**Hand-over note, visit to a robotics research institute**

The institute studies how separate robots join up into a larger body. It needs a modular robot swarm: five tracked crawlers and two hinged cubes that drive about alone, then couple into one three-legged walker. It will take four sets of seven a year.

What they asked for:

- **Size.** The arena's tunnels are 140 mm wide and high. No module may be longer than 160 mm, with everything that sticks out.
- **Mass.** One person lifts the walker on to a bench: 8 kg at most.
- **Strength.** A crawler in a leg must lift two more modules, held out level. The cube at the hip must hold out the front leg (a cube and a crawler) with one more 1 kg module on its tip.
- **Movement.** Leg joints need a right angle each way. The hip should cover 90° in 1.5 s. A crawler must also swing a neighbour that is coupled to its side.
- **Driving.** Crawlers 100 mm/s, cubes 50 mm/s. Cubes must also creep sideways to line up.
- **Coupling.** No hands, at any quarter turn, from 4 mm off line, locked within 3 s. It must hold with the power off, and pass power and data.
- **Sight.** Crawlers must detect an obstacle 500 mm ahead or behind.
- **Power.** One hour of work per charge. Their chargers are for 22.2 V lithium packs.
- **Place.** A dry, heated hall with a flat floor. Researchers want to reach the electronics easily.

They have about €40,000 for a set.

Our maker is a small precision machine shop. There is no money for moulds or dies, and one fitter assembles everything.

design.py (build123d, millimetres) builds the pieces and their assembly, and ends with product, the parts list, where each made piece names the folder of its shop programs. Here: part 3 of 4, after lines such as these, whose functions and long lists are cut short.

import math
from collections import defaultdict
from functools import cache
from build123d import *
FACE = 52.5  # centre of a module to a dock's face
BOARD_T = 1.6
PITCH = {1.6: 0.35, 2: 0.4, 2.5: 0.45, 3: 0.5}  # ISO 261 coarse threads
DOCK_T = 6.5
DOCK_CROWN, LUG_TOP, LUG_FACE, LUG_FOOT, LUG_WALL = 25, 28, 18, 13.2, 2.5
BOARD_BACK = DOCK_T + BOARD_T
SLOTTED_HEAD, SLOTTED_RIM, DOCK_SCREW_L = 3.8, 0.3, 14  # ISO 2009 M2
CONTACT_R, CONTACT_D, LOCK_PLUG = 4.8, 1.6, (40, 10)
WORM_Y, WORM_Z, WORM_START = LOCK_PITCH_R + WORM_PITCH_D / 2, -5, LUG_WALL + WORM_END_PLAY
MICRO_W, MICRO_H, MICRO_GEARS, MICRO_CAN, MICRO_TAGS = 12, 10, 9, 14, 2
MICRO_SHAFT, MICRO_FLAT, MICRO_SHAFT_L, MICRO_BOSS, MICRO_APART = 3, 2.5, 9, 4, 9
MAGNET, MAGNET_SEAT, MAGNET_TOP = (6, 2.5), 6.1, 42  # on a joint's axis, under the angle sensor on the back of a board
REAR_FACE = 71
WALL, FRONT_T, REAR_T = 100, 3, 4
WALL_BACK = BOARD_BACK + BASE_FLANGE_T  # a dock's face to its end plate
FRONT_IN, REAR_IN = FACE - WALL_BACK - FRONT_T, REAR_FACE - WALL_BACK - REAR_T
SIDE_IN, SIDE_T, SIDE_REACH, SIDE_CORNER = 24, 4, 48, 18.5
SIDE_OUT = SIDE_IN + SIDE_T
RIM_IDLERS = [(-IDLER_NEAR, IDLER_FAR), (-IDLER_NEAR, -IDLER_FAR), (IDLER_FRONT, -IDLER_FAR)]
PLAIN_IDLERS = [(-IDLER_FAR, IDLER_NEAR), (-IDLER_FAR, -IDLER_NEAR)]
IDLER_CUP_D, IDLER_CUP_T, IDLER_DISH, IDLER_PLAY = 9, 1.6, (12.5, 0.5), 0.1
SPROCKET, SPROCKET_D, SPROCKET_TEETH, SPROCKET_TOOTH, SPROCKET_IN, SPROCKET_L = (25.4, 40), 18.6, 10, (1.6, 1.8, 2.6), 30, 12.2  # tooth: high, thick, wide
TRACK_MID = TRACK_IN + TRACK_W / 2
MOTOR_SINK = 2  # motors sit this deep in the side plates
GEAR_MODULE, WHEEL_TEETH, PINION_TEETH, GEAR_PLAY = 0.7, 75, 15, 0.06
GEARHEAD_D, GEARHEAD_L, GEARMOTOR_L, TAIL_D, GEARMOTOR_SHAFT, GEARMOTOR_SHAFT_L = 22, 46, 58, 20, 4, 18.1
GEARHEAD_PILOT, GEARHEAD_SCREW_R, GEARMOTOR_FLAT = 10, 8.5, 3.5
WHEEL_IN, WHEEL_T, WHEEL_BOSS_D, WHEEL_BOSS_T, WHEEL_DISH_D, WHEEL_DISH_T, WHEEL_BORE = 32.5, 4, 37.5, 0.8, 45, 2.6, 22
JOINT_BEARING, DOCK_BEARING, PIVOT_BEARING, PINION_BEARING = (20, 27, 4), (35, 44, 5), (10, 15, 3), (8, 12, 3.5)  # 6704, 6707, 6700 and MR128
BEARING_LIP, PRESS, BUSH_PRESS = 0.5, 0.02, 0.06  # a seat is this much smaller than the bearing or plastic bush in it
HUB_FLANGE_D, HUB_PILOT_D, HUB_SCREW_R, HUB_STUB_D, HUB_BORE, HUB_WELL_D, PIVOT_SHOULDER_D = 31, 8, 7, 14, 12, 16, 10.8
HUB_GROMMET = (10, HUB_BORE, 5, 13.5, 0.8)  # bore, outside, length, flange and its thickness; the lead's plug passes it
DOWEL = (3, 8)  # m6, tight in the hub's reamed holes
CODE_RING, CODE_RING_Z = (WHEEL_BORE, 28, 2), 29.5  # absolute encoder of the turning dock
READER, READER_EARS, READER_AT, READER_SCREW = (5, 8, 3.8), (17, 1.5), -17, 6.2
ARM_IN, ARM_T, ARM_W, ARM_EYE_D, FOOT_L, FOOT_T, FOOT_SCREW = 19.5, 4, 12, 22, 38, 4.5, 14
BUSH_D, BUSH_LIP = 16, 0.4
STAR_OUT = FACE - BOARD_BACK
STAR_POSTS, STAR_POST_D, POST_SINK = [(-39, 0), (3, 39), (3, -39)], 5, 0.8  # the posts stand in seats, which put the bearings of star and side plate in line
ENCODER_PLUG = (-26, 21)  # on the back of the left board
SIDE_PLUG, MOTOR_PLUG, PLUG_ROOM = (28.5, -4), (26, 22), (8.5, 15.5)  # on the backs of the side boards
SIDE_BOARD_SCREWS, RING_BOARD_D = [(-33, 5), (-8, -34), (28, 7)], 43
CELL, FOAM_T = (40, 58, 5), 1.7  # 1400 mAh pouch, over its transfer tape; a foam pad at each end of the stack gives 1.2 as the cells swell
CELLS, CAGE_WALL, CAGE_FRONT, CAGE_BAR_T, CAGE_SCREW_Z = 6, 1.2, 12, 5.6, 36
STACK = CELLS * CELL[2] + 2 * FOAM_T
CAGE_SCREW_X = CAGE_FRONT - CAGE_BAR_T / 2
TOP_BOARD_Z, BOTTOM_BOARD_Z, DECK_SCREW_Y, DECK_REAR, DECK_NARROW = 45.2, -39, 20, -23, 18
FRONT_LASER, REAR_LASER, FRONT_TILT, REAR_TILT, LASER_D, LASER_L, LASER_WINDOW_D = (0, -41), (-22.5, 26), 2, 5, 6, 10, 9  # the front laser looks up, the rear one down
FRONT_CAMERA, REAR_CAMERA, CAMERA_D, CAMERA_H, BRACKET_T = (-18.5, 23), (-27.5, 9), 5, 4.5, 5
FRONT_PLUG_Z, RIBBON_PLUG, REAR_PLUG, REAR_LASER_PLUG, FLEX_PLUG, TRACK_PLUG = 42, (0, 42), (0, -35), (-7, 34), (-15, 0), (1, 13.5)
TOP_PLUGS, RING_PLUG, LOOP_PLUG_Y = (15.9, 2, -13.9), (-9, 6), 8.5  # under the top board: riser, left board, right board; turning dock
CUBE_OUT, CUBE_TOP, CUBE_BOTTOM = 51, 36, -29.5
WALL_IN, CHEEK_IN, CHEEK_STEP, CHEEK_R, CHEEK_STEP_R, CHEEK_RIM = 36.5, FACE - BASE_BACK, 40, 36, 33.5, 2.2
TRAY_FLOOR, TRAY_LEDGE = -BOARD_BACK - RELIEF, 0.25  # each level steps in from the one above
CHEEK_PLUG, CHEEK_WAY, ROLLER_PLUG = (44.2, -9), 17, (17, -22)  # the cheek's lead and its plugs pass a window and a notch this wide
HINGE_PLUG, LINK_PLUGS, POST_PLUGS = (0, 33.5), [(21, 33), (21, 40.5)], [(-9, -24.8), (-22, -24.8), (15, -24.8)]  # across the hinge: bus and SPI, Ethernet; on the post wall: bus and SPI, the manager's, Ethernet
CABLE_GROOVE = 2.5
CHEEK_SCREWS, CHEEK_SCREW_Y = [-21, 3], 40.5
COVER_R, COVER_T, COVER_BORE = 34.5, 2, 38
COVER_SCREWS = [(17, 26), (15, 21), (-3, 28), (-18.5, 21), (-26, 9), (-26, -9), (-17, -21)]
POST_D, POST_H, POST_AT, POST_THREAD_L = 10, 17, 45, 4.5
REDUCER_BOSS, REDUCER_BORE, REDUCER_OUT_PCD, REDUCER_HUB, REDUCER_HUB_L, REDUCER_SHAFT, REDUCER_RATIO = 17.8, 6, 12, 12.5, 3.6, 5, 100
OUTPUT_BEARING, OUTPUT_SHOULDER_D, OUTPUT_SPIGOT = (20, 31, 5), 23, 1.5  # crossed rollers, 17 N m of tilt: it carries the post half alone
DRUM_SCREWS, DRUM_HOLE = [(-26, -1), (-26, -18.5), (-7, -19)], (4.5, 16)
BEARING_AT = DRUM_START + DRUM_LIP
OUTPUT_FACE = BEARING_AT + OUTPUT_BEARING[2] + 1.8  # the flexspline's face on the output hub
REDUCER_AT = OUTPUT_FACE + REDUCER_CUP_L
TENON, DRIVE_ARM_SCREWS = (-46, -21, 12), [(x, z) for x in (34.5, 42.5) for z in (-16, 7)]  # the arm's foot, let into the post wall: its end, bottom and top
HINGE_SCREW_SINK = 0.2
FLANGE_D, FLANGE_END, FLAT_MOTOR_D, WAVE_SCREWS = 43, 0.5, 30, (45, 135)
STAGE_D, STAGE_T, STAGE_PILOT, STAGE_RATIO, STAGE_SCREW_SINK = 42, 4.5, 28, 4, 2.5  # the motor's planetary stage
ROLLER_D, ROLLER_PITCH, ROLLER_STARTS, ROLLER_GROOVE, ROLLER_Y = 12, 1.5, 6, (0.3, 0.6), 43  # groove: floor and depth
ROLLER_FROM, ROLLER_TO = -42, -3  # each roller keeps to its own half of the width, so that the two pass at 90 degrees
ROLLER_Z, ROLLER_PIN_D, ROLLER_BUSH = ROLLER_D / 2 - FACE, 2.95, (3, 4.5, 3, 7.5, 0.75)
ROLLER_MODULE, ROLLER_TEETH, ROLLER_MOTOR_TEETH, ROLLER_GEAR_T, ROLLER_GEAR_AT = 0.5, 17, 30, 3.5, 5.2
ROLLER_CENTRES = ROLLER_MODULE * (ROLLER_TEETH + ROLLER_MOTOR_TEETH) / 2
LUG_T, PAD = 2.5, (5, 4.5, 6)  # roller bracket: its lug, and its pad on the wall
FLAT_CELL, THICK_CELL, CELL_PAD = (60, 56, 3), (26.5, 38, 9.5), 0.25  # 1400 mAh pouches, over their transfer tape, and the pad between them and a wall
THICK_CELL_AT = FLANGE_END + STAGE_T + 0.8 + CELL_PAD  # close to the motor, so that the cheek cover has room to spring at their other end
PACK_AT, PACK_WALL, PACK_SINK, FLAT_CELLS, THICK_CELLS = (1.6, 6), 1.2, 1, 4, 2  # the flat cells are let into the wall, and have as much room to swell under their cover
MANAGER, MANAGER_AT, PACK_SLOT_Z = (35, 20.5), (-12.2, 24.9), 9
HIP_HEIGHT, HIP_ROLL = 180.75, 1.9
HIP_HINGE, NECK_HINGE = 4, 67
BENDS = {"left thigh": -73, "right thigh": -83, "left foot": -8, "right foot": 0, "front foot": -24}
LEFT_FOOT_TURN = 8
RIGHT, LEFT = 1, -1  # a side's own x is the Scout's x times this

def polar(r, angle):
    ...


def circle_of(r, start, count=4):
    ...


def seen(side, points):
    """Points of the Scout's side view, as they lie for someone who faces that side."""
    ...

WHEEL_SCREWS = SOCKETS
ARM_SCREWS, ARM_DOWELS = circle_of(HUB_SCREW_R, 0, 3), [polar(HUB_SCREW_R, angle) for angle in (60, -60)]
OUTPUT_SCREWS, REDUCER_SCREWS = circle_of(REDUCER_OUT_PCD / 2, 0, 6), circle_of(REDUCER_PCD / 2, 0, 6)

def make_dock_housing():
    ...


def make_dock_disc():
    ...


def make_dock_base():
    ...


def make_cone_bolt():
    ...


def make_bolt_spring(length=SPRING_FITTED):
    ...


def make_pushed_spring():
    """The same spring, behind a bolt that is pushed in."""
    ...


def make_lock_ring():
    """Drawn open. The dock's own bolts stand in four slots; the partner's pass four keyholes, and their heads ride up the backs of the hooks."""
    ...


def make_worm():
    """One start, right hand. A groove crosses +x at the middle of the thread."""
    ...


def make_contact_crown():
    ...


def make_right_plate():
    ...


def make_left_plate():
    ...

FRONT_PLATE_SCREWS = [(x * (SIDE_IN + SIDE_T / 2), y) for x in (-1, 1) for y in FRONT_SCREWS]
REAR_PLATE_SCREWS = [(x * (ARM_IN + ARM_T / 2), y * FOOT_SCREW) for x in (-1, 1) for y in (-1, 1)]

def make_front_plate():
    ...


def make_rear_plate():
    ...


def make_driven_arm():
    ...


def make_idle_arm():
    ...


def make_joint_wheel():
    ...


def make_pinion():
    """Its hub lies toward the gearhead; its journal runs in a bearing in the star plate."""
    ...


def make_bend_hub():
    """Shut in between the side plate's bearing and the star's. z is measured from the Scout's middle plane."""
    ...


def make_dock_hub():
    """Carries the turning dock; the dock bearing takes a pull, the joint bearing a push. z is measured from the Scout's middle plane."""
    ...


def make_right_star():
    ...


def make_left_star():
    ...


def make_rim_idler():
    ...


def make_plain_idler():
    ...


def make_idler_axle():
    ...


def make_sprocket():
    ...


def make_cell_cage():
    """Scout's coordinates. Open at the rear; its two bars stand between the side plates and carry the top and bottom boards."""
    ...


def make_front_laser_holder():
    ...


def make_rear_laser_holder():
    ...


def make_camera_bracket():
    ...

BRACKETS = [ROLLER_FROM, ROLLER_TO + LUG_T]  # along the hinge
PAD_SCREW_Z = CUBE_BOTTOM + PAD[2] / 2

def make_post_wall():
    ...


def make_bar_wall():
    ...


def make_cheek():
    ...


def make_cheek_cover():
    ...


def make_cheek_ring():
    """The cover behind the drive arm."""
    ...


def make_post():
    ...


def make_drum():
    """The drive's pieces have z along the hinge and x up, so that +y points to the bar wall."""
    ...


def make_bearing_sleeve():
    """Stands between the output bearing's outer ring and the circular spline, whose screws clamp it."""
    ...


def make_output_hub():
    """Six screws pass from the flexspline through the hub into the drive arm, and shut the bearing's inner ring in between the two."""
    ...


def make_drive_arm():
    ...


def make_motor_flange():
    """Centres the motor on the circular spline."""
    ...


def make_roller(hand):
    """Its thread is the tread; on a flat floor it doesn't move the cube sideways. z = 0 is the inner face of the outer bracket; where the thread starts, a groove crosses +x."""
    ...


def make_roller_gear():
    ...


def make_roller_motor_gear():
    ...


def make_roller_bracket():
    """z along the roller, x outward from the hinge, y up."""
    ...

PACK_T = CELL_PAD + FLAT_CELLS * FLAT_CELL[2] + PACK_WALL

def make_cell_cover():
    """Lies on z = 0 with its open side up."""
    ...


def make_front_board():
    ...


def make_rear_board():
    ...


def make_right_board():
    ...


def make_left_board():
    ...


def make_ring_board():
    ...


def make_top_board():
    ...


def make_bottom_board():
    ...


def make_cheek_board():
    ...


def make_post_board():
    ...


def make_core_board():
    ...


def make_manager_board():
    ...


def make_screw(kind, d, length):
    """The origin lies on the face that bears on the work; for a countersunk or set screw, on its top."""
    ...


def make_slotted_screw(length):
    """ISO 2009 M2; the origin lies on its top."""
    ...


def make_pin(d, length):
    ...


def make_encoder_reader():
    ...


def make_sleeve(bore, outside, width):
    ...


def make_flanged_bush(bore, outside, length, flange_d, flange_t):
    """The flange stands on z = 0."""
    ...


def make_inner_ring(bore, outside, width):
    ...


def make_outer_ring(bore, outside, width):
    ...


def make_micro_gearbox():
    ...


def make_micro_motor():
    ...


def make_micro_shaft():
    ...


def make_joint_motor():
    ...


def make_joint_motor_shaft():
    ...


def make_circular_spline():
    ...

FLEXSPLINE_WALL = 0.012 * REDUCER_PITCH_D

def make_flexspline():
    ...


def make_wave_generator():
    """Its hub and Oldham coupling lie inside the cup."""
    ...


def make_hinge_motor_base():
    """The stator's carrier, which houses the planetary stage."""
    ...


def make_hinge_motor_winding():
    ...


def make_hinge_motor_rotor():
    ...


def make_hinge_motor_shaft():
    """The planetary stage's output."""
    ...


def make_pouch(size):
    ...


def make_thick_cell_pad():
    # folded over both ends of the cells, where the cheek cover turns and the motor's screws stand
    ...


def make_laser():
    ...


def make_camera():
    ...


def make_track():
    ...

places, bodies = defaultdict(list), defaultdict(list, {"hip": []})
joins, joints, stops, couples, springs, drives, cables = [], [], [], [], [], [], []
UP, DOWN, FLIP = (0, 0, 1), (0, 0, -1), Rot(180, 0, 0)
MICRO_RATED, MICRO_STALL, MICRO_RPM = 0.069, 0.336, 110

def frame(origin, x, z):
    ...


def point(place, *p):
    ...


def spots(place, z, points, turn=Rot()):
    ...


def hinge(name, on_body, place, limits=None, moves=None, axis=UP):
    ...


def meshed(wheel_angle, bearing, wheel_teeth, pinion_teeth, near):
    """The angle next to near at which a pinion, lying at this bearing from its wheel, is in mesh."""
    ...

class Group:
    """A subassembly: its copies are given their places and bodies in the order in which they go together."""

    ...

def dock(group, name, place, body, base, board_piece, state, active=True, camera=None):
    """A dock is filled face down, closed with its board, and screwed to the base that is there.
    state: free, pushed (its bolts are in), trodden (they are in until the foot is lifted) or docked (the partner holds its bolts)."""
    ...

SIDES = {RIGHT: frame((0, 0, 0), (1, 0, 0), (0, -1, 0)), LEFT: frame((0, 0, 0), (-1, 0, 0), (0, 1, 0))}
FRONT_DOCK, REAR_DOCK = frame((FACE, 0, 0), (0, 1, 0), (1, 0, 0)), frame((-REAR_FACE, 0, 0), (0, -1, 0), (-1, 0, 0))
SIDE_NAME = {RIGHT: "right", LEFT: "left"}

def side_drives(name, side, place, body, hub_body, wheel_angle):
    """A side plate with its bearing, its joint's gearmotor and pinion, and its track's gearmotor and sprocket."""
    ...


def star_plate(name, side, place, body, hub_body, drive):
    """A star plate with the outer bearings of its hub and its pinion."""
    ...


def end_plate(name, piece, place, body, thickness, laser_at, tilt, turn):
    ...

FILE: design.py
def scout(name, place, states, body=None, arm_body=None, dock_body=None, turn=0):
    """One tracked module. Its body, or its turning dock's, may be that of the neighbour which holds it."""
    bend, hung = BENDS[name], dock_body is not None
    body, arm_body, dock_body = body or name, arm_body or f"{name} arm", dock_body or f"{name} turning dock"
    arm, turned = place * Rot(0, bend, 0), place * Rot(0, turn, 0) * SIDES[LEFT]
    right, left, swung = place * SIDES[RIGHT], place * SIDES[LEFT], arm * SIDES[RIGHT]
    front_at, rear_at = place * FRONT_DOCK, arm * REAR_DOCK
    if hung:
        turn_joint = hinge(f"{name} turn", dock_body, left, [-180 - turn, 180 - turn], body, DOWN)
    bend_joint = hinge(f"{name} bend", body, left, [-90 - bend, 90 - bend], arm_body)
    if not hung:
        turn_joint = hinge(f"{name} turn", body, left, [-180 - turn, 180 - turn], dock_body)
    sides = {RIGHT: side_drives(name, RIGHT, right, body, arm_body, -bend), LEFT: side_drives(name, LEFT, left, body, dock_body, turn)}
    module, docks = Group(name), {}
    module.add(sides[RIGHT]["group"], right)

    bend_drive = Group(f"{name} bend wheel")
    hub = bend_drive.put("Bend hub", swung, arm_body)
    bend_wheel = bend_drive.put("Joint wheel", swung * Pos(0, 0, WHEEL_IN + WHEEL_T) * FLIP, arm_body, DOWN)
    bend_drive.several("Cap screw M2x5", spots(swung, WHEEL_IN + WHEEL_T - WHEEL_DISH_T, [(x, -y) for x, y in WHEEL_SCREWS]), arm_body)
    joins.extend([pin, hub, "press"] for pin in bend_drive.several("Dowel", spots(swung, ARM_IN + 0.5, ARM_DOWELS), arm_body, DOWN))
    joins.append([bend_drive.put("Sensor magnet", swung * Pos(0, 0, MAGNET_TOP - MAGNET[1]), arm_body), hub, "glue"])
    module.add(bend_drive, right)
    module.put("Driven arm", swung * Pos(0, 0, ARM_IN), arm_body, DOWN, 60)
    module.several("Sunk screw M2.5x10", spots(swung, ARM_IN, ARM_SCREWS, FLIP), arm_body)

    core, pack, layers, z = Group(f"{name} core"), Group(f"{name} cells"), [], -STACK / 2
    for piece, thickness in [("Foam pad", FOAM_T), *[("Scout cell", CELL[2])] * CELLS, ("Foam pad", FOAM_T)]:
        layers.append(pack.put(piece, right * Pos(CAGE_FRONT - CAGE_WALL - CELL[0] / 2, 0, z), body))
        z += thickness
    layers.append(core.put("Cell cage", place, body))
    joins.extend([a, b, "glue"] for a, b in zip(layers, layers[1:]))  # transfer tape, which peels off to change a cell
    core.add(pack, place, (-1, 0, 0), 50)
    core.put("Top board", place * Pos(0, 0, TOP_BOARD_Z), body)
    core.several("Tapping screw 2.2x6.5", spots(place, TOP_BOARD_Z + BOARD_T, [(CAGE_SCREW_X, y * DECK_SCREW_Y) for y in (-1, 1)]), body)
    core.put("Bottom board", place * Pos(0, 0, BOTTOM_BOARD_Z) * FLIP, body)
    core.several("Tapping screw 2.2x6.5", spots(place, BOTTOM_BOARD_Z - BOARD_T, [(CAGE_SCREW_X, y * (DECK_NARROW - 4)) for y in (-1, 1)], FLIP), body)
    module.add(core, left, UP, 70)
    cage_screws = [(CAGE_SCREW_X, CAGE_SCREW_Z), (CAGE_SCREW_X, 2 - CAGE_SCREW_Z)]
    module.several("Tapping screw 2.2x9.5", spots(right, SIDE_OUT, cage_screws), body)

    rear = end_plate(f"{name} rear plate", "Rear plate", rear_at, arm_body, REAR_T, REAR_LASER, REAR_TILT, 180)
    idle_at = arm * SIDES[LEFT] * Pos(0, 0, ARM_IN) * Rot(0, 0, 180)
    idle_arm = rear.put("Idle arm", idle_at, arm_body, (1, 0, 0))
    rear.several("Sunk screw M2x8", spots(rear_at, -WALL_BACK, REAR_PLATE_SCREWS[:2]), arm_body)
    joins.append([rear.put("Arm bush", idle_at * Pos(0, 0, BUSH_LIP), arm_body), idle_arm, "press"])
    module.add(rear, left, UP, 110)
    module.several("Sunk screw M2x8", spots(rear_at, -WALL_BACK, REAR_PLATE_SCREWS[2:]), arm_body)
    module.add(sides[LEFT]["group"], left, UP, 85)
    module.several("Tapping screw 2.2x9.5", spots(left, SIDE_OUT, seen(LEFT, cage_screws)), body)
    module.add(end_plate(f"{name} front plate", "Front plate", front_at, body, FRONT_T, FRONT_LASER, FRONT_TILT, 0), front_at)
    module.several("Sunk screw M2x8", spots(front_at, -WALL_BACK, FRONT_PLATE_SCREWS), body)

    carrier, right_star, pivot = star_plate(name, RIGHT, right, body, arm_body, sides[RIGHT])
    module.add(carrier, right)
    module.several("Sunk screw M2x20", spots(right, STAR_OUT, STAR_POSTS), body)
    docks["right"] = dock(module, f"{name} right", right * Pos(0, 0, FACE), body, right_star, "Right board", states.get("right", "free"), False)

    carrier, _, inner = star_plate(name, LEFT, left, body, dock_body, sides[LEFT])
    dock_hub = carrier.put("Dock hub", turned, dock_body, UP, 35)
    joins.append([carrier.put("Hub grommet", turned * Pos(0, 0, ARM_IN + HUB_GROMMET[4]) * FLIP, dock_body), dock_hub, "press"])
    turn_wheel = carrier.put("Joint wheel", turned * Pos(0, 0, WHEEL_IN), dock_body, DOWN)
    carrier.several("Cap screw M2x5", spots(turned, WHEEL_IN + WHEEL_DISH_T, WHEEL_SCREWS, FLIP), dock_body)
    joins.append([carrier.put("Encoder ring", turned * Pos(0, 0, CODE_RING_Z), dock_body, DOWN), dock_hub, "glue"])
    module.add(carrier, left)
    module.several("Sunk screw M2x20", spots(left, STAR_OUT, seen(LEFT, STAR_POSTS)), body)
    module.put("Left board", left * Pos(0, 0, STAR_OUT), body)
    module.several("Pan screw M2x4", spots(left, STAR_OUT + BOARD_T, seen(LEFT, SIDE_BOARD_SCREWS)), body)
    docks["left"] = dock(module, f"{name} left", turned * Pos(0, 0, FACE), dock_body, dock_hub, "Ring board", states.get("left", "free"), False)
    joins.extend([[hub, sides[RIGHT]["inner"], "press"], [hub, pivot, "glue"], [dock_hub, inner, "press"]])

    for side, joint, wheel in ((RIGHT, bend_joint, bend_wheel), (LEFT, turn_joint, turn_wheel)):
        parts, side_at, idlers = sides[side], place * SIDES[side], []
        couples.append({"follows": parts["rotor"], "drive": joint, "ratio": side * WHEEL_TEETH / PINION_TEETH, "between": [parts["pinion"], wheel]})
        drives.append({"joint": joint, "by": parts["motor"], "rated": 5, "peak": 5, "speed": 29.6})
        for k, (x, y) in enumerate(seen(side, RIM_IDLERS + PLAIN_IDLERS)):
            idler_joint = hinge(f"{name} {SIDE_NAME[side]} idler {k + 1}", body, side_at * Pos(x, y, TRACK_MID), axis=(0, 0, -side))
            idlers.append((idler_joint, module.copy("Rim idler" if k < len(RIM_IDLERS) else "Plain idler", side_at * Pos(x, y, SIDE_OUT + IDLER_PLAY), idler_joint)))
        module.step([idler for _, idler in idlers], side_at, UP, 30)
        module.several("Idler axle", spots(side_at, SIDE_OUT, seen(side, RIM_IDLERS + PLAIN_IDLERS)), body, UP, 30)
        track = module.copy("Track", right * Pos(0, 0, side * TRACK_MID), body)
        module.steps.append({"put": [track], "in_place": "wound"})  # it is stretched on over the rims
        couples.extend({"follows": idler_joint, "drive": parts["track"], "between": [idler, parts["sprocket"]], "belt": track} for idler_joint, idler in idlers)

    for end, end_at, end_body, camera in (("front", front_at, body, FRONT_CAMERA), ("rear", rear_at, arm_body, REAR_CAMERA)):
        base = module.put("Dock base", end_at * Pos(0, 0, -BOARD_BACK), end_body)
        docks[end] = dock(module, f"{name} {end}", end_at, end_body, base, f"{end.capitalize()} board", states.get(end, "free"), camera=camera)
    joins.append([module.put("Camera bracket", front_at * Pos(0, 0, -DOCK_T), body), docks["front"]["board"], "glue"])
    scout_cables(name, place, arm, turned, body, arm_body, dock_body)
    return module, docks


WALL_DOCK, CHEEK_DOCK = frame((0, FACE, 0), (-1, 0, 0), (0, 1, 0)), frame((FACE, 0, 0), (0, 1, 0), (1, 0, 0))
HINGE_AXIS = frame((0, 0, 0), (0, 0, 1), (1, 0, 0))


def roller_drive(group, name, half, body, piece):
    outer_at, inner_at = [half * frame((x, ROLLER_Y, ROLLER_Z), (0, 1, 0), (1, 0, 0)) for x in BRACKETS]
    motor_at = outer_at * Pos(0, ROLLER_CENTRES, 0) * FLIP
    roller_joint, motor_joint = hinge(f"{name} roller", body, outer_at), hinge(f"{name} roller motor", body, motor_at, axis=DOWN)
    drive, far_end, phase = Group(f"{name} roller drive"), Group(f"{name} roller bracket"), meshed(0, 90, ROLLER_TEETH, ROLLER_MOTOR_TEETH, 0)
    for part, at, bush_at in ((drive, outer_at, outer_at), (far_end, inner_at, inner_at * Pos(0, 0, -LUG_T) * FLIP)):
        joins.append([part.put("Roller bracket", at, body), part.put("Roller bush", bush_at, body), "press"])
    gearbox, _, shaft = drive.micro_motor(motor_at, body, motor_joint, 180 - phase)
    drive.several("Cap screw M1.6x4", spots(motor_at, LUG_T, [(-MICRO_APART / 2, 0), (MICRO_APART / 2, 0)]), body)
    roller = drive.put(piece, outer_at, roller_joint)
    gear = drive.put("Roller gear", outer_at * Pos(0, 0, -ROLLER_GEAR_AT), roller_joint, DOWN)
    motor_gear = drive.put("Roller motor gear", outer_at * Pos(0, ROLLER_CENTRES, -ROLLER_GEAR_AT) * Rot(0, 0, phase), motor_joint, DOWN)
    drive.add(far_end, inner_at, UP, 10)
    joins.extend([[gear, roller, "glue"], [motor_gear, shaft, "glue"]])  # the flats drive; retaining compound keeps the gears on
    group.add(drive, half, DOWN, 20)
    group.several("Cap screw M2x8", [half * frame((x - PAD[0] / 2, WALL_IN - PAD[1], PAD_SCREW_Z), (1, 0, 0), (0, -1, 0)) for x in BRACKETS], body, travel=12)
    ratio = ROLLER_TEETH / ROLLER_MOTOR_TEETH
    couples.append({"follows": motor_joint, "drive": roller_joint, "ratio": -ratio, "between": [motor_gear, gear]})
    drives.append({"joint": roller_joint, "by": [gearbox, shaft], "rated": round(MICRO_RATED * ratio, 3), "peak": round(MICRO_STALL * ratio, 3), "speed": 570})


def cheek_with_cover(name, half, body, cover):
    group, place = Group(f"{name} cheek"), half * CHEEK_DOCK
    cheek = group.put("Cheek", place, body)
    group.put(cover, cover_at := place * Pos(0, 0, CHEEK_IN - FACE - COVER_T), body, DOWN)
    group.several("Sunk screw M2x6", spots(cover_at, 0, COVER_SCREWS, FLIP), body)
    return group, cheek

def hinge_drive(name, post_half, bar_half, post_body, bar_body):
    fixed, output = bar_half * Rot(0, 0, 180) * HINGE_AXIS, post_half * HINGE_AXIS
    shaft_joint, rotor_joint = hinge(f"{name} wave generator", bar_body, fixed), hinge(f"{name} hinge motor", bar_body, fixed)
    drive, bearing, motor = Group(f"{name} hinge drive"), Group(f"{name} output"), Group(f"{name} hinge motor")
    hub = bearing.put("Output hub", output, post_body)
    _, inner = bearing.bearing("Output bearing", fixed * Pos(0, 0, BEARING_AT), bar_body, post_body, DOWN)
    drive.put("Drum", fixed, bar_body)
    drive.add(bearing, fixed, UP, 30)
    drive.put("Bearing sleeve", fixed, bar_body)
    arm = drive.put("Drive arm", output, post_body, DOWN)
    joins.extend([[hub, inner, "press"], [drive.put("Sensor magnet", output * Pos(0, 0, -MAGNET_TOP), post_body, DOWN), arm, "glue"]])
    flexspline = drive.put("Flexspline", output * Pos(0, 0, REDUCER_AT), post_body, UP, 30)
    drive.several("Cap screw M3x14", spots(output, OUTPUT_FACE + 7 * FLEXSPLINE_WALL, OUTPUT_SCREWS), post_body, UP, 35)
    drive.put("Circular spline", fixed * Pos(0, 0, REDUCER_AT), bar_body)
    motor.put("Motor flange", fixed, bar_body)
    _, winding, rotor, shaft = motor.unit(("Hinge motor base", "Hinge motor winding", "Hinge motor rotor", "Hinge motor shaft"), fixed * Pos(0, 0, FLANGE_END), (bar_body, bar_body, rotor_joint, shaft_joint), UP)
    wave = motor.put("Wave generator", fixed * Pos(0, 0, REDUCER_AT), shaft_joint, DOWN)
    for angle, flat in zip(WAVE_SCREWS, (0.5, 0)):
        motor.put("Set screw M2x3", fixed * frame((*polar(REDUCER_SHAFT / 2 - flat + 3, angle), REDUCER_AT - REDUCER_HUB_L / 2), UP, polar(1, angle)), shaft_joint)
    drive.add(motor, fixed, UP, 15)
    drive.several("Cap screw M2.5x16", spots(fixed, FLANGE_END + STAGE_T - STAGE_SCREW_SINK, REDUCER_SCREWS), bar_body)
    couples.extend([{"follows": shaft_joint, "drive": f"{name} hinge", "ratio": REDUCER_RATIO, "between": [wave, flexspline], "unit": True},
                    {"follows": rotor_joint, "drive": shaft_joint, "ratio": STAGE_RATIO, "between": [rotor, shaft], "unit": True}])
    drives.append({"joint": f"{name} hinge", "by": [winding, rotor], "rated": 5, "peak": 8, "speed": 90})  # 0.02 N m x 4 x 0.9 x 100 x 0.7; the driver's current limit sets the peak
    return drive


def backbone(name, post_half, angle, post_body, bar_body, states):
    """One cube: the half with the posts, the half with the bar, and the drive between them."""
    bar_half = post_half * Rot(angle, 0, 0) * Rot(0, 0, 180)
    hinge(f"{name} hinge", post_body, post_half * HINGE_AXIS, [-90 - angle, 90 - angle], bar_body)
    bar_at, post_at = bar_half * WALL_DOCK, post_half * WALL_DOCK
    cheek_screws = [(CHEEK_SCREW_Y, z) for z in CHEEK_SCREWS]
    module = Group(name)
    bar_wall = module.put("Bar wall", bar_at, bar_body)
    roller_drive(module, f"{name} bar", bar_half, bar_body, "Left-hand roller")
    module.add(hinge_drive(name, post_half, bar_half, post_body, bar_body), bar_at, DOWN, 60)
    module.several("Sunk screw M3x14", spots(bar_at, -BOARD_BACK - HINGE_SCREW_SINK, DRUM_SCREWS), bar_body)
    pad_at = bar_at * Pos(THICK_CELL_AT + THICK_CELL[0] / 2, 0, WALL_IN - FACE - CELL_PAD)
    cells = Group(f"{name} thick cells")
    joins.append([held_by := cells.put("Thick cell pad", pad_at, bar_body), bar_wall, "glue"])
    for k in range(THICK_CELLS):
        cell = cells.put("Thick cell", pad_at * Pos(0, 0, -(k + 1) * THICK_CELL[2]), bar_body, DOWN)
        joins.append([cell, held_by, "glue"])  # double-sided tape, here and on the flat cells, their cover and the manager
        held_by = cell
    module.add(cells, pad_at, (1, 0, 0), 55)
    group, bar_cheek = cheek_with_cover(f"{name} bar", bar_half, bar_body, "Cheek ring")
    module.add(group, bar_half * CHEEK_DOCK, UP, 20)
    module.several("Sunk screw M3x8", spots(bar_half * CHEEK_DOCK, TRAY_FLOOR, cheek_screws), bar_body)

    half = Group(f"{name} post half")
    post_wall = half.put("Post wall", post_at, post_body)
    roller_drive(half, f"{name} post", post_half, post_body, "Right-hand roller")
    pack_at = post_at * Pos(-PACK_AT[0], PACK_AT[1], WALL_IN - FACE)
    joins.append([held_by := half.put("Flat cell pad", pack_at * Pos(0, 0, PACK_SINK - CELL_PAD), post_body, DOWN), post_wall, "glue"])
    for k in range(FLAT_CELLS):
        cell = half.put("Flat cell", pack_at * Pos(0, 0, PACK_SINK - CELL_PAD - (k + 1) * FLAT_CELL[2]), post_body, DOWN)
        joins.append([cell, held_by, "glue"])
        held_by = cell
    cell_cover = half.put("Cell cover", pack_at * Pos(0, 0, -PACK_T), post_body, DOWN)
    manager = half.put("Manager board", post_half * frame((MANAGER_AT[0], WALL_IN - PACK_T, MANAGER_AT[1]), (1, 0, 0), (0, -1, 0)), post_body)
    joins.extend([[cell_cover, post_wall, "glue"], [manager, cell_cover, "glue"]])
    group, post_cheek = cheek_with_cover(f"{name} post", post_half, post_body, "Cheek cover")
    half.add(group, post_half * CHEEK_DOCK, UP, 20)
    half.several("Sunk screw M3x8", spots(post_half * CHEEK_DOCK, TRAY_FLOOR, cheek_screws), post_body)
    half.several("Post", spots(post_half, CUBE_TOP, [(-POST_AT, POST_AT), (POST_AT, POST_AT)]), post_body)
    module.add(half, post_at, UP, 100)
    module.several("Sunk screw M3x8", spots(post_at, -BOARD_BACK - HINGE_SCREW_SINK, DRIVE_ARM_SCREWS), post_body)
    docks = {face: dock(module, f"{name} {face}", place, body, base, board, states.get(face, "free")) for face, place, body, base, board in (
        ("bar wall", bar_at, bar_body, bar_wall, "Core board"), ("bar cheek", bar_half * CHEEK_DOCK, bar_body, bar_cheek, "Cheek board"),
        ("post wall", post_at, post_body, post_wall, "Post board"), ("post cheek", post_half * CHEEK_DOCK, post_body, post_cheek, "Cheek board"))}
    cube_cables(post_half, bar_half, post_body, bar_body)
    return module, docks


CELL_LEAD = 1.4  # AWG 22 in silicone, 5 A
RED, BLACK_WIRE, BLUE, YELLOW, GREY, CREAM, AMBER = (f"{c} rubber" for c in ("#d81e28", "#161616", "#2c5fa8", "#d8c430", "#8a8a88", "#e6dfc2", "#c4661a"))


def lead(d, finish, *runs):
    """A cable along straight runs, each (body, place, corner, corner, ...); every corner is rounded as far as its legs allow."""
    corners = [(body, Vector(point(place, *p))) for body, place, *ps in runs for p in ps]
    legs = [b[1] - a[1] for a, b in zip(corners, corners[1:])]
    room = [leg.length / (1 if k in (0, len(legs) - 1) else 2) for k, leg in enumerate(legs)]
    through = [(*corners[0], legs[0])]
    for k, (body, p) in enumerate(corners[1:-1]):
        cut = min(room[k], room[k + 1])
        through += [(body, p - legs[k].normalized() * cut, legs[k]), (body, p + legs[k + 1].normalized() * cut, legs[k + 1])]
    through.append((*corners[-1], legs[-1]))
    kept = [stop for k, stop in enumerate(through) if k in (0, len(through) - 1) or min((stop[1] - other[1]).length for other in (through[k - 1], through[-1])) > 0.8]
    cables.append({"d": d, "finish": finish, "through": [[body, [round(v, 2) for v in p], [round(v, 3) for v in way.normalized()]] for body, p, way in kept]})


def strands(count, pitch):
    """The cores of a flat cable, side by side."""
    return [(k - (count - 1) / 2) * pitch for k in range(count)]


def lock_leads(place, body):
    tags, (x, y) = LUG_FACE + MICRO_GEARS + MICRO_CAN + MICRO_TAGS, LOCK_PLUG
    for k, colour in ((1, YELLOW), (-1, BLUE)):
        lead(0.6, colour, (body, place, (tags, WORM_Y + 4 * k, WORM_Z), (tags + 2.9 + k / 2, WORM_Y + 4 * k, WORM_Z), (tags + 2.9 + k / 2, y - k / 2, WORM_Z), (x, y - k / 2, WORM_Z)))


def scout_cables(name, place, arm, turned, body, arm_body, dock_body):
    top, bottom, front, rear = TOP_BOARD_Z + BOARD_T, BOTTOM_BOARD_Z - BOARD_T, FACE - BOARD_BACK, BOARD_BACK - REAR_FACE
    cells, riser, folded = CAGE_FRONT - CAGE_WALL - CELL[0], FRONT_IN - 2.15, BENDS[name] < -45
    poles = strands(CELLS, CELL[2])
    for a, b in zip(poles, poles[1:]):  # the cells in series
        lead(CELL_LEAD, GREY, (body, place, (cells, a, -16), (cells - 4.5, a, -16), (cells - 4.5, b, -24), (cells, b, -24)))
    for y, z, to, colour in ((poles[0], -24, -9, RED), (poles[-1], -16, -5, BLACK_WIRE), (poles[-2], -12, 9, CREAM)):  # pack and balance leads
        lead(CELL_LEAD, colour, (body, place, (cells, y, z), (cells - 6.5, y, z), (cells - 6.5, to, bottom - 1.2), (DECK_REAR + 1, to, bottom - 1.2)))
    feed, left, right = TOP_PLUGS
    lead(2.2, GREY, (body, place, (26, feed, BOTTOM_BOARD_Z + 1.5), (riser, feed, BOTTOM_BOARD_Z + 1.5), (riser, 21.6, -15), (riser, 21.6, 15), (riser, feed, 32), (35.5, feed, TOP_BOARD_Z)))
    for side, start, y in ((RIGHT, right, -21.6), (LEFT, left, 19)):
        out = -side
        lead(2, GREY, (body, place, (35.5, start, TOP_BOARD_Z), (riser, start, 32), (riser, y, 13), (SIDE_PLUG[0] + 1, y, -1), (SIDE_PLUG[0] + 1, out * STAR_OUT, SIDE_PLUG[1])))
        tail = GEARMOTOR_L - SIDE_IN - MOTOR_SINK
        lead(2, BLACK_WIRE, (body, place, (MOTOR_PLUG[0], out * tail, out * MOTOR_PLUG[1]), (MOTOR_PLUG[0], out * STAR_OUT, out * MOTOR_PLUG[1])))
        (x, z), (px, py) = SPROCKET, TRACK_PLUG
        lead(0.7, RED, (body, place, (x - 4.2, 2 * out, z), (14, 2 * out, z - 1), (px, (py - 0.5) * out, z - 1), (px, (py - 0.5) * out, TOP_BOARD_Z)))
        lead(0.7, BLACK_WIRE, (body, place, (x + 4, 2 * out, z - 0.9), (x + 4, 1.5 * out, z - 5), (14, 1.5 * out, z - 5), (px, (py + 0.5) * out, z - 5), (px, (py + 0.5) * out, TOP_BOARD_Z)))
    gap, (x, y) = STACK / 2 + CAGE_WALL / 2, RING_PLUG  # the turning dock's lead twists in the hub's bore, and lies on the foam pad
    for k, colour in zip(strands(3, 1.05), (RED, GREY, BLACK_WIRE)):
        lead(1, colour, (dock_body, turned, (k, 0, STAR_OUT)),
             (body, place, (k, gap + 7, 0), (k, gap, 0), (k, gap, 8), (3 + k, gap, 22), (3 + k, gap, 36), (x + k, y, 37), (x + k, y, TOP_BOARD_Z)))
    (x, z), y = ENCODER_PLUG, SIDE_OUT + READER[2] / 2
    lead(1.2, BLACK_WIRE, (body, place, (READER_AT - READER[0] / 2, y, 0), (x - 3, y, 0), (x - 3, y, 12), (x, y + 1, z), (x, STAR_OUT, z)))
    for y, d, colour in ((17, 0.8, YELLOW), (18, 0.8, BLACK_WIRE), (19, 0.8, BLUE), (20, 0.8, BLACK_WIRE), (-17, 1, RED), (-19, 1, BLACK_WIRE)):  # to the front board
        lead(d, colour, (body, place, (36, y, top + 1.5), (front - 3.3, y, top + (2 if y < 0 else 4)), (front - 3.3, y, FRONT_PLUG_Z), (front, y, FRONT_PLUG_Z)))
    plug = (DECK_REAR + 3, -LOOP_PLUG_Y, BOTTOM_BOARD_Z + 1.2)  # to the rear board, in a loop that is longer than the 105 which the bend takes up
    loop = [(-39, *plug[1:]), (-40, 9, -38), (-31, 9, -47.5), (-31, -12, -47.5)] if folded else [(-37, *plug[1:]), (-37, -12, 7), (-49, -6, 7)]
    lead(1.8, BLACK_WIRE, (body, place, plug, *loop), (arm_body, arm, (-51, -4, -18), (-51, 0, REAR_PLUG[1]), (rear, 0, REAR_PLUG[1])))
    x, y = REAR_LASER_PLUG
    behind = -WALL_BACK - REAR_T - 7
    for k, colour in ((-0.5, RED), (0.5, BLACK_WIRE)):  # the lasers
        lead(0.7, colour, (arm_body, arm * REAR_DOCK, *[(REAR_LASER[0], REAR_LASER[1] + k, z) for z in (behind + 3, behind)], (x, y + k, behind), (x, y + k, -BOARD_BACK)))
        lead(0.7, colour, (body, place, (FRONT_IN - 4, k, FRONT_LASER[1] - 0.5), (30, k, bottom - 1.2)))
    low = BENDS[name] / 4 - 8  # the ribbon's loop hangs lower as the rear plate's top comes down
    for k, y in enumerate(strands(10, 1)):
        loop = [(cells - 1.5, y - 8, -14), (-46, y - 6, -3)] if folded else [(cells - 1.5, y + 1.5, low), (-45, y + 1.5, low)]  # longer than the 110 which the bend takes up
        lead(1, CREAM if k < 9 else RED, (body, place, (DECK_REAR + 2, y - 8, TOP_BOARD_Z - 1), (cells - 1.5, y - 8, TOP_BOARD_Z - 5), *loop),
             (arm_body, arm, (-46, y, RIBBON_PLUG[1] - 4), (rear, y, RIBBON_PLUG[1])))
    for y in strands(10, 0.8):
        lead(0.8, AMBER, (body, place, (FLEX_PLUG[0] + 3, y, top + 1), (-3, y, top + 3.6), (24, y - 4, top + 2.6), (front - 3, y - 4, top + 4.5), (front - 3, y - 4, FRONT_PLUG_Z), (front, y - 4, FRONT_PLUG_Z)))
    if name == "right thigh":
        lead(1, RED, (body, place * SIDES[LEFT], (6, 38, FACE - DOCK_T), (0, 35.5, 49), (-28, 33.5, 48.5), (-36, 33, 51.5), (-front - 1, 33, 51)))


def cube_cables(post_half, bar_half, post_body, bar_body):
    """Every lead keeps out of the room that the other half sweeps from one end of the hinge's range to the other."""
    cover, board, (signal, power, pairs) = WALL_IN - PACK_T, FACE - BOARD_BACK, POST_PLUGS
    manager, along, low = cover - BOARD_T, cover - 1.4, PACK_AT[1] - FLAT_CELL[1] / 2  # along: between the cover and the thick cells of the folded cube
    high, groove = THICK_CELL[1] / 2, WALL_IN + CABLE_GROOVE / 2
    for x, d, colour, apex in [(-26.5, 2.2, RED, 8), *[(x - 18.5, 1, CREAM, 4) for x in strands(11, 1)]]:  # from the cells to their manager
        lead(d, colour, (post_body, post_half, (x, manager, 33), (x, apex, 34), (x, cover, PACK_SLOT_Z)))
    for k, colour in ((0, RED), (2.4, BLACK_WIRE)):
        lead(2.2, colour, (post_body, post_half, (3.6, manager, 31 - 2 * k), (3.6, 9 + 2 * k, 31 - 2 * k), (3.6, 17, 17), (3.6, along - 0.5, 11), (7 + k, along, 5), (7 + k, along, -8),
                           (k - power[0] - 1.2, along - 0.5, -18), (k - power[0] - 1.2, along - 0.5, power[1] - 0.4), (k - power[0] - 1.2, board, power[1])))
    bus = [(k, 1.2, colour, signal, LINK_PLUGS[0], 31 + k) for k, colour in zip(strands(4, 1.3), (RED, BLUE, BLACK_WIRE, GREY))]
    for k, d, colour, (start, z), (end, top), x in [*bus, (0, 1.6, GREY, pairs, LINK_PLUGS[1], 27)]:  # bus, SPI and Ethernet cross the hinge near its axis
        lead(d, colour, (post_body, post_half, (k - start, board, z), (k - start, 26.5 + k, z - 1), (x, 26.5 + k, z - 1), (x, along - 0.5, z - 1), (x, along - 0.5, -14), (x, 5, -8)),
             (bar_body, bar_half, (-x, 9, 4), (-x, 14, high + 1.5), (6 - x, 26, high + 1.5), (6 - x, groove, high + 1.5), (-end - k, groove, high + 7.5), (-end - k, groove, top), (-end - k, board, top)))
    for k, colour in zip(strands(4, 1.15), (RED, BLUE, BLACK_WIRE, GREY)):  # the hinge motor's leads loop over the drum's foot
        x, z = -FLANGE_END - STAGE_T / 2 + k, HINGE_PLUG[1]
        lead(1.1, colour, (bar_body, bar_half, (x, STAGE_D / 2, 2), (x, 26, 5), (8 + k, 25, 7), (8 + k, 31, 13), (k, 33, 15.5), (k, groove, high + 2.3), (k, groove, z), (k, board, z)))
    layers = [WALL_IN + PACK_SINK - CELL_PAD - (k + 0.5) * FLAT_CELL[2] for k in range(FLAT_CELLS)]
    for a, b in zip(layers, layers[1:]):  # the cells in series
        lead(CELL_LEAD, GREY, (post_body, post_half, (0, a, low), (0, a, low - 4.5), (8.5, b, low - 4.5), (8.5, b, low)))
    thick = [WALL_IN - CELL_PAD - (k + 0.5) * THICK_CELL[2] for k in range(THICK_CELLS)]
    lead(CELL_LEAD, GREY, (bar_body, bar_half, (-13, thick[0], high), (-13, thick[0], high + 2.5), (-13, thick[1], high + 2.5), (-13, thick[1], high)))
    for k, (y, colour) in enumerate(((thick[0], RED), (thick[1], BLUE), (thick[1], BLACK_WIRE))):  # the bar half's two cells: in series with the other four; their tap and the pack's minus go to the manager
        x, z = 17 + 1.6 * k, low - 3.5
        end = [(4, manager - 0.8, 21 - 2 * k), (10 + 1.6 * k, along, 21 - 2 * k), (10 + 1.6 * k, along, -6)] if k else [(15, layers[-1], low), (15, layers[-1], z), (15, along - 0.5, z)]
        lead(CELL_LEAD, colour, (post_body, post_half, *end, (x, along - 0.5, -15), (x, 5, -10)),
             (bar_body, bar_half, (-x, 10, 2), (-x, 13, high + 2.2), (-x, y, high + 2.2), (-x, y, high)))
    tags, under, (x, y) = -ROLLER_FROM - MICRO_GEARS - MICRO_CAN - MICRO_TAGS, ROLLER_Z + ROLLER_CENTRES, ROLLER_PLUG
    for body, half in ((post_body, post_half), (bar_body, bar_half)):
        for z in strands(3, 4):  # the cheek's lead
            lead(1.2, GREY, (body, half, *[(a, b, CHEEK_PLUG[1] + z) for a, b in ((board, CHEEK_PLUG[0]), (CHEEK_IN + 1, CHEEK_PLUG[0]), (CHEEK_IN - 2.5, board + 3.2), (30, board + 3.2))]))
        near, far = ROLLER_Y - FACE + 4, ROLLER_Y - FACE - 4
        lead(0.6, RED, (body, half * WALL_DOCK, (tags, under, near), (x - 5, under, near), (x - 5, y - 0.5, near), (x, y - 0.5, near)))
        lead(0.6, BLUE, (body, half * WALL_DOCK, (tags, under, far), (x - 6.5, under, far), (x - 6.5, under + 1, near), (x - 6.5, y + 0.5, near), (x, y + 0.5, near)))


HIP = Pos(0, 0, HIP_HEIGHT) * Rot(0, HIP_ROLL, 0)
CHEST = HIP * Rot(HIP_HINGE, 0, 0)
NECK = CHEST * Pos(0, -2 * FACE, 0)
LEFT_THIGH, RIGHT_THIGH = CHEST * Pos(-2 * FACE, 0, 0), HIP * Pos(2 * FACE, 0, 0) * Rot(0, 0, 180)
LEFT_KNEE, RIGHT_KNEE = LEFT_THIGH * Rot(0, BENDS["left thigh"], 0), RIGHT_THIGH * Rot(0, BENDS["right thigh"], 0)
LEFT_FOOT = LEFT_KNEE * frame((-REAR_FACE - FACE, 0, 0), (0, 1, 0), (0, 0, -1)) * Rot(0, LEFT_FOOT_TURN, 0)
RIGHT_FOOT = RIGHT_KNEE * frame((-REAR_FACE - FACE, 0, 0), (0, 1, 0), (0, 0, 1))
FRONT_FOOT = NECK * Rot(NECK_HINGE, 0, 0) * frame((0, -2 * FACE, 0), (0, 1, 0), (0, 0, 1))

organism = Group("organism")


def attach(module, docks, place, way=UP):
    """Pushes a module on with the lock rings open; the lock motors then turn them, and each hooks the partner's bolts."""
    organism.add(module, place, way, 12)
    return docks


attach(*backbone("hip", HIP, HIP_HINGE, "hip", "chest", {"bar wall": "docked", "bar cheek": "docked", "post cheek": "docked"}), HIP)
attach(*backbone("neck", NECK, NECK_HINGE, "chest", "head", {"post wall": "docked", "bar wall": "docked"}), NECK, (0, -1, 0))
attach(*scout("left thigh", LEFT_THIGH, {"front": "docked", "rear": "docked", "right": "pushed"}, "chest", "left shank"), LEFT_THIGH, (-1, 0, 0))
attach(*scout("right thigh", RIGHT_THIGH, {"front": "docked", "rear": "docked"}, "hip", "right shank"), RIGHT_THIGH, (-1, 0, 0))
attach(*scout("left foot", LEFT_FOOT, {"left": "docked"}, dock_body="left shank", turn=-LEFT_FOOT_TURN), LEFT_FOOT, (0, -1, 0))
attach(*scout("right foot", RIGHT_FOOT, {"right": "docked", "left": "trodden"}, "right shank"), RIGHT_FOOT, (0, 1, 0))
foot_docks = attach(*scout("front foot", FRONT_FOOT, {"front": "docked", "rear": "trodden"}, "head"), FRONT_FOOT, (-1, 0, 0))

SCREW_KINDS = {"Cap": "ISO4762", "Sunk": "ISO10642", "Pan": "ISO7045", "Set": "ISO4026", "Tapping": "TAPPING"}
TRACKS = [f"{name} {side} track" for name in BENDS for side in SIDE_NAME.values()]
SHOW = [
    {"move": {"left thigh bend": 90, "left foot turn": 45, "left foot bend": 30, "left thigh turn": 90}, "seconds": 1.5},
    {"move": {"left thigh bend": 0, "left foot turn": 0, "left foot bend": 0, "right thigh bend": 55, "right foot bend": -30, "right thigh turn": 90, "right foot turn": 90}, "seconds": 1.5},
    {"move": {"right thigh bend": 0, "right foot bend": 0, "hip hinge": -18, "neck hinge": -45, "left thigh bend": 15, "front foot bend": 45, "front foot turn": 90}, "seconds": 1.5},
    {"move": {"hip hinge": 0, "neck hinge": 0, "left thigh bend": 0, "front foot bend": 0, "neck post roller": 360, "neck bar roller": 360, **{track: 360 for track in TRACKS}}, "seconds": 1.5},
]


def copies(name, piece):
    return [place * piece for place in places[name]]


if __name__ == "__main__":
    assembly = Compound(children=[
        *copies("Bar wall", make_bar_wall()),  # Bar wall
        *copies("Roller bracket", make_roller_bracket()),  # Roller bracket
        *copies("Roller bush", make_flanged_bush(*ROLLER_BUSH)),  # Roller bush
        *copies("Micro gearbox", make_micro_gearbox()),  # Micro gearbox
        *copies("Micro motor", make_micro_motor()),  # Micro motor
        *copies("Micro motor shaft", make_micro_shaft()),  # Micro motor shaft
        *copies("Left-hand roller", make_roller(LEFT)),  # Left-hand roller
        *copies("Roller gear", make_roller_gear()),  # Roller gear
        *copies("Roller motor gear", make_roller_motor_gear()),  # Roller motor gear
        *copies("Drum", make_drum()),  # Drum
        *copies("Output bearing outer ring", make_outer_ring(*OUTPUT_BEARING)),  # Output bearing outer ring
        *copies("Output bearing inner ring", make_inner_ring(*OUTPUT_BEARING)),  # Output bearing inner ring
        *copies("Output hub", make_output_hub()),  # Output hub
        *copies("Bearing sleeve", make_bearing_sleeve()),  # Bearing sleeve
        *copies("Flexspline", make_flexspline()),  # Flexspline
        *copies("Circular spline", make_circular_spline()),  # Circular spline
        *copies("Motor flange", make_motor_flange()),  # Motor flange
        *copies("Hinge motor base", make_hinge_motor_base()),  # Hinge motor base
        *copies("Hinge motor winding", make_hinge_motor_winding()),  # Hinge motor winding
        *copies("Hinge motor rotor", make_hinge_motor_rotor()),  # Hinge motor rotor
        *copies("Hinge motor shaft", make_hinge_motor_shaft()),  # Hinge motor shaft
        *copies("Wave generator", make_wave_generator()),  # Wave generator
        *copies("Drive arm", make_drive_arm()),  # Drive arm
        *copies("Sensor magnet", make_pin(*MAGNET)),  # Sensor magnet
        *copies("Thick cell pad", make_thick_cell_pad()),  # Thick cell pad
        *copies("Thick cell", make_pouch(THICK_CELL)),  # Thick cell
        *copies("Cheek", make_cheek()),  # Cheek
        *copies("Cheek ring", make_cheek_ring()),  # Cheek ring
        *copies("Cheek cover", make_cheek_cover()),  # Cheek cover
        *copies("Pivot bearing outer ring", make_outer_ring(*PIVOT_BEARING)),  # Pivot bearing outer ring
        *copies("Pivot bearing inner ring", make_inner_ring(*PIVOT_BEARING)),  # Pivot bearing inner ring
        *copies("Post wall", make_post_wall()),  # Post wall
        *copies("Right-hand roller", make_roller(RIGHT)),  # Right-hand roller
        *copies("Flat cell pad", make_pouch((*FLAT_CELL[:2], CELL_PAD))),  # Flat cell pad
        *copies("Flat cell", make_pouch(FLAT_CELL)),  # Flat cell
        *copies("Cell cover", make_cell_cover()),  # Cell cover
        *copies("Manager board", make_manager_board()),  # Manager board
        *copies("Post", make_post()),  # Post
        *copies("Bolt spring", make_bolt_spring()),  # Bolt spring
        *copies("Core board", make_core_board()),  # Core board
        *copies("Contact crown", make_contact_crown()),  # Contact crown
        *copies("Dock housing", make_dock_housing()),  # Dock housing
        *copies("Worm", make_worm()),  # Worm
        *copies("Lock ring", make_lock_ring()),  # Lock ring
        *copies("Cone bolt", make_cone_bolt()),  # Cone bolt
        *copies("Cheek board", make_cheek_board()),  # Cheek board
        *copies("Post board", make_post_board()),  # Post board
        *copies("Right plate", make_right_plate()),  # Right plate
        *copies("Joint bearing outer ring", make_outer_ring(*JOINT_BEARING)),  # Joint bearing outer ring
        *copies("Joint bearing inner ring", make_inner_ring(*JOINT_BEARING)),  # Joint bearing inner ring
        *copies("Joint gearmotor", make_joint_motor()),  # Joint gearmotor
        *copies("Joint gearmotor shaft", make_joint_motor_shaft()),  # Joint gearmotor shaft
        *copies("Pinion", make_pinion()),  # Pinion
        *copies("Pinion bearing outer ring", make_outer_ring(*PINION_BEARING)),  # Pinion bearing outer ring
        *copies("Pinion bearing inner ring", make_inner_ring(*PINION_BEARING)),  # Pinion bearing inner ring
        *copies("Sprocket", make_sprocket()),  # Sprocket
        *copies("Left plate", make_left_plate()),  # Left plate
        *copies("Bend hub", make_bend_hub()),  # Bend hub
        *copies("Dowel", make_pin(*DOWEL)),  # Dowel
        *copies("Joint wheel", make_joint_wheel()),  # Joint wheel
        *copies("Driven arm", make_driven_arm()),  # Driven arm
        *copies("Cell cage", make_cell_cage()),  # Cell cage
        *copies("Scout cell", make_pouch(CELL)),  # Scout cell
        *copies("Foam pad", make_pouch((*CELL[:2], FOAM_T))),  # Foam pad
        *copies("Top board", make_top_board()),  # Top board
        *copies("Bottom board", make_bottom_board()),  # Bottom board
        *copies("Rear plate", make_rear_plate()),  # Rear plate
        *copies("Front laser holder", make_front_laser_holder()),  # Front laser holder
        *copies("Rear laser holder", make_rear_laser_holder()),  # Rear laser holder
        *copies("Line laser", make_laser()),  # Line laser
        *copies("Idle arm", make_idle_arm()),  # Idle arm
        *copies("Arm bush", make_sleeve(HUB_STUB_D, BUSH_D + BUSH_PRESS, ARM_T)),  # Arm bush
        *copies("Front plate", make_front_plate()),  # Front plate
        *copies("Right star", make_right_star()),  # Right star
        *copies("Pushed spring", make_pushed_spring()),  # Pushed spring
        *copies("Right board", make_right_board()),  # Right board
        *copies("Dock disc", make_dock_disc()),  # Dock disc
        *copies("Left star", make_left_star()),  # Left star
        *copies("Dock bearing outer ring", make_outer_ring(*DOCK_BEARING)),  # Dock bearing outer ring
        *copies("Dock bearing inner ring", make_inner_ring(*DOCK_BEARING)),  # Dock bearing inner ring
        *copies("Dock hub", make_dock_hub()),  # Dock hub
        *copies("Hub grommet", make_flanged_bush(*HUB_GROMMET)),  # Hub grommet
        *copies("Encoder ring", make_sleeve(*CODE_RING)),  # Encoder ring
        *copies("Encoder reader", make_encoder_reader()),  # Encoder reader
        *copies("Left board", make_left_board()),  # Left board
        *copies("Ring board", make_ring_board()),  # Ring board
        *copies("Rim idler", make_rim_idler()),  # Rim idler
        *copies("Plain idler", make_plain_idler()),  # Plain idler
        *copies("Idler axle", make_idler_axle()),  # Idler axle
        *copies("Track", make_track()),  # Track
        *copies("Dock base", make_dock_base()),  # Dock base
        *copies("Front board", make_front_board()),  # Front board
        *copies("Camera", make_camera()),  # Camera
        *copies("Rear board", make_rear_board()),  # Rear board
        *copies("Camera bracket", make_camera_bracket()),  # Camera bracket
        *copies("Cap screw M1.6x4", make_screw("ISO4762", 1.6, 4)),  # Cap screw M1.6x4
        *copies("Cap screw M1.6x8", make_screw("ISO4762", 1.6, 8)),  # Cap screw M1.6x8
        *copies("Cap screw M2.5x16", make_screw("ISO4762", 2.5, 16)),  # Cap screw M2.5x16
        *copies("Cap screw M2x5", make_screw("ISO4762", 2, 5)),  # Cap screw M2x5
        *copies("Cap screw M2x8", make_screw("ISO4762", 2, 8)),  # Cap screw M2x8
        *copies("Cap screw M3x14", make_screw("ISO4762", 3, 14)),  # Cap screw M3x14
        *copies("Dock screw", make_slotted_screw(DOCK_SCREW_L)),  # Dock screw
        *copies("Pan screw M2x4", make_screw("ISO7045", 2, 4)),  # Pan screw M2x4
        *copies("Set screw M1.6x2", make_screw("ISO4026", 1.6, 2)),  # Set screw M1.6x2
        *copies("Set screw M2x3", make_screw("ISO4026", 2, 3)),  # Set screw M2x3
        *copies("Set screw M3x8", make_screw("ISO4026", 3, 8)),  # Set screw M3x8
        *copies("Sunk screw M2.5x10", make_screw("ISO10642", 2.5, 10)),  # Sunk screw M2.5x10
        *copies("Sunk screw M2x20", make_screw("ISO10642", 2, 20)),  # Sunk screw M2x20
        *copies("Sunk screw M2x6", make_screw("ISO10642", 2, 6)),  # Sunk screw M2x6
        *copies("Sunk screw M2x8", make_screw("ISO10642", 2, 8)),  # Sunk screw M2x8
        *copies("Sunk screw M3x14", make_screw("ISO10642", 3, 14)),  # Sunk screw M3x14
        *copies("Sunk screw M3x8", make_screw("ISO10642", 3, 8)),  # Sunk screw M3x8
        *copies("Tapping screw 2.2x6.5", make_screw("TAPPING", 2.2, 6.5)),  # Tapping screw 2.2x6.5
        *copies("Tapping screw 2.2x9.5", make_screw("TAPPING", 2.2, 9.5)),  # Tapping screw 2.2x9.5
    ])

    ALUMINIUM, STAINLESS, BRASS = "aluminium 6061-T6", "stainless steel 303", "brass C360"
    BLACK = "#111113 anodised"

    def made(material, finish, *names):
        return {name: {"folder": name.lower().replace(" ", "_").replace("-", "_"), "material": material, "finish": finish} for name in names}

    def thread(male, d, start, end, pitch=None):
        return {"male": male, "d": d, "pitch": pitch or PITCH[d], "from": list(start), "to": list(end)}

    def bearing(name, sold_as, grams):
        return {f"{name} {ring} ring": {"bought": sold_as, "material": "bearing steel", "finish": "steel", "grams": round(grams * share, 1)} for ring, share in (("inner", 0.4), ("outer", 0.6))}

    MICRO = "DC motor 12 mm, 6 V 2 W, with metal gearbox 298:1, 110 rpm, stall 0.34 N m"
    GEARMOTOR = "flat brushless motor 20 mm, 24 V 5 W, Hall sensors, with 22 mm planetary gearhead 270:1, 1 N m, 1.5 N m peak"
    REDUCER = "strain wave reducer, cup component set 11, 100 to 1, with Oldham coupling, 5 N m, 11 N m peak"
    FLAT_MOTOR = "flat brushless motor 30 mm, 24 V 12 W, 0.02 N m, Hall sensors, thermistor, with planetary gearbox 4:1"
    pieces = {
        **made(ALUMINIUM, "aluminium", "Dock housing", "Dock disc", "Right plate", "Left plate", "Front plate", "Rear plate", "Driven arm", "Idle arm", "Bend hub", "Dock hub",
               "Right star", "Left star", "Front laser holder", "Rear laser holder", "Post", "Output hub", "Bearing sleeve", "Motor flange", "Right-hand roller", "Left-hand roller", "Roller bracket"),
        **made(ALUMINIUM, BLACK, "Post wall", "Bar wall", "Cheek", "Cheek cover", "Cheek ring", "Drum", "Drive arm"),
        **made(STAINLESS, "stainless steel", "Cone bolt", "Worm"),
        **made("spring steel", "bright steel", "Bolt spring", "Pushed spring"),
        **made("aluminium 7075-T6", "aluminium", "Joint wheel", "Idler axle"),
        **made("alloy steel 42CrMo4", "steel", "Lock ring", "Pinion"),
        **made(BRASS, "brass", "Roller gear", "Roller motor gear"),
        **made("acetal (POM)", "#ddd3b6 plastic", "Rim idler"),
        **made("acetal (POM)", "#8f7a58 plastic", "Plain idler"),
        **made("acetal (POM)", "black plastic", "Sprocket", "Dock base"),
        **made("PETG", "#b9a888 plastic", "Cell cage"),
        **made("PETG", "#efe9d2 plastic", "Camera bracket"),

        **made("PETG", "black plastic", "Cell cover"),
        **made("FR4", "#0f6a40 plastic", "Front board", "Rear board", "Right board", "Left board", "Ring board", "Top board", "Bottom board", "Cheek board", "Post board", "Core board"),
        **made("FR4", "#1c2a6a plastic", "Manager board"),
        **{name: {"bought": f"{SCREW_KINDS[name.split()[0]]} {name.split()[-1]}"} for name in places if " screw " in name},
        **bearing("Joint bearing", "thin ball bearing 6704, 20 x 27 x 4", 5.7),
        **bearing("Dock bearing", "thin ball bearing 6707, 35 x 44 x 5", 15),
        **bearing("Output bearing", "crossed roller bearing 20 x 31 x 5", 15),
        **bearing("Pivot bearing", "thin ball bearing 6700, 10 x 15 x 3", 1.4),
        **bearing("Pinion bearing", "miniature ball bearing MR128, 8 x 12 x 3.5", 1),
        "Dock screw": {"bought": "slotted countersunk screw ISO 2009 M2 x 14", "material": "stainless steel", "finish": "stainless steel", "grams": 0.35,
                       "threads": [thread(True, 2, (0, 0, -1.2), (0, 0, -DOCK_SCREW_L))]},
        "Dowel": {"bought": "ISO2338 {}x{}".format(*DOWEL)},
        "Sensor magnet": {"bought": "MAGNET 6x2.5"},  # magnetised across its diameter
        "Encoder ring": {"bought": "magnetic code ring 22 x 28 x 2, two tracks, absolute", "material": "ferrite", "finish": "#3a3a3c plastic", "grams": 1.8},
        "Encoder reader": {"bought": "absolute magnetic encoder head, 3.3 V 0.1 W, SSI, with lead", "material": "PA6", "finish": "black plastic", "grams": 0.5},
        "Foam pad": {"bought": "self-adhesive foam pad 40 x 58 x 1.7", "material": "foam", "finish": "#b8b8b4 plastic", "grams": 0.6},
        "Arm bush": {"bought": "plain bush 14 x 16 x 4, plastic", "material": "PA6", "finish": "#55585c plastic", "grams": 0.2},
        "Hub grommet": {"bought": "flanged cable bush 10 x 12 x 5, plastic", "material": "PA6", "finish": "black plastic", "grams": 0.2},
        "Roller bush": {"bought": "flanged plain bush 3 x 4.5 x 3, plastic", "material": "PA6", "finish": "#55585c plastic", "grams": 0.05},
        "Micro gearbox": {"bought": MICRO, "material": "brass", "finish": "brass", "grams": 3,
                          "threads": [thread(False, 1.6, (x * MICRO_APART / 2, 0, 0), (x * MICRO_APART / 2, 0, -1.5)) for x in (-1, 1)]},
        "Micro motor": {"bought": MICRO, "material": "steel", "finish": "zinc steel", "grams": 5.5},
        "Micro motor shaft": {"bought": MICRO, "material": "steel", "finish": "steel", "grams": 1},
        "Joint gearmotor": {"bought": GEARMOTOR, "material": "steel", "finish": "blackened steel", "grams": 86,
                            "threads": [thread(False, 2, (*p, 0), (*p, -4.5)) for p in circle_of(GEARHEAD_SCREW_R, 0, 3)]},
        "Joint gearmotor shaft": {"bought": GEARMOTOR, "material": "steel", "finish": "steel", "grams": 3},
        "Circular spline": {"bought": REDUCER, "material": "cast iron", "finish": "grey steel", "grams": 25},
        "Flexspline": {"bought": REDUCER, "material": "alloy steel", "finish": "bright steel", "grams": 10},
        "Wave generator": {"bought": REDUCER, "material": "bearing steel", "finish": "bright steel", "grams": 15,
                           "threads": [thread(False, 2, *[(*polar(d / 2, angle), -REDUCER_HUB_L / 2) for d in (REDUCER_SHAFT, REDUCER_HUB)]) for angle in WAVE_SCREWS]},
        "Hinge motor base": {"bought": FLAT_MOTOR, "material": "aluminium", "finish": BLACK, "grams": 25},
        "Hinge motor winding": {"bought": FLAT_MOTOR, "material": "copper", "finish": "copper", "grams": 14},
        "Hinge motor rotor": {"bought": FLAT_MOTOR, "material": "steel", "finish": "bright steel", "grams": 12},
        "Hinge motor shaft": {"bought": FLAT_MOTOR, "material": "steel", "finish": "steel", "grams": 2},
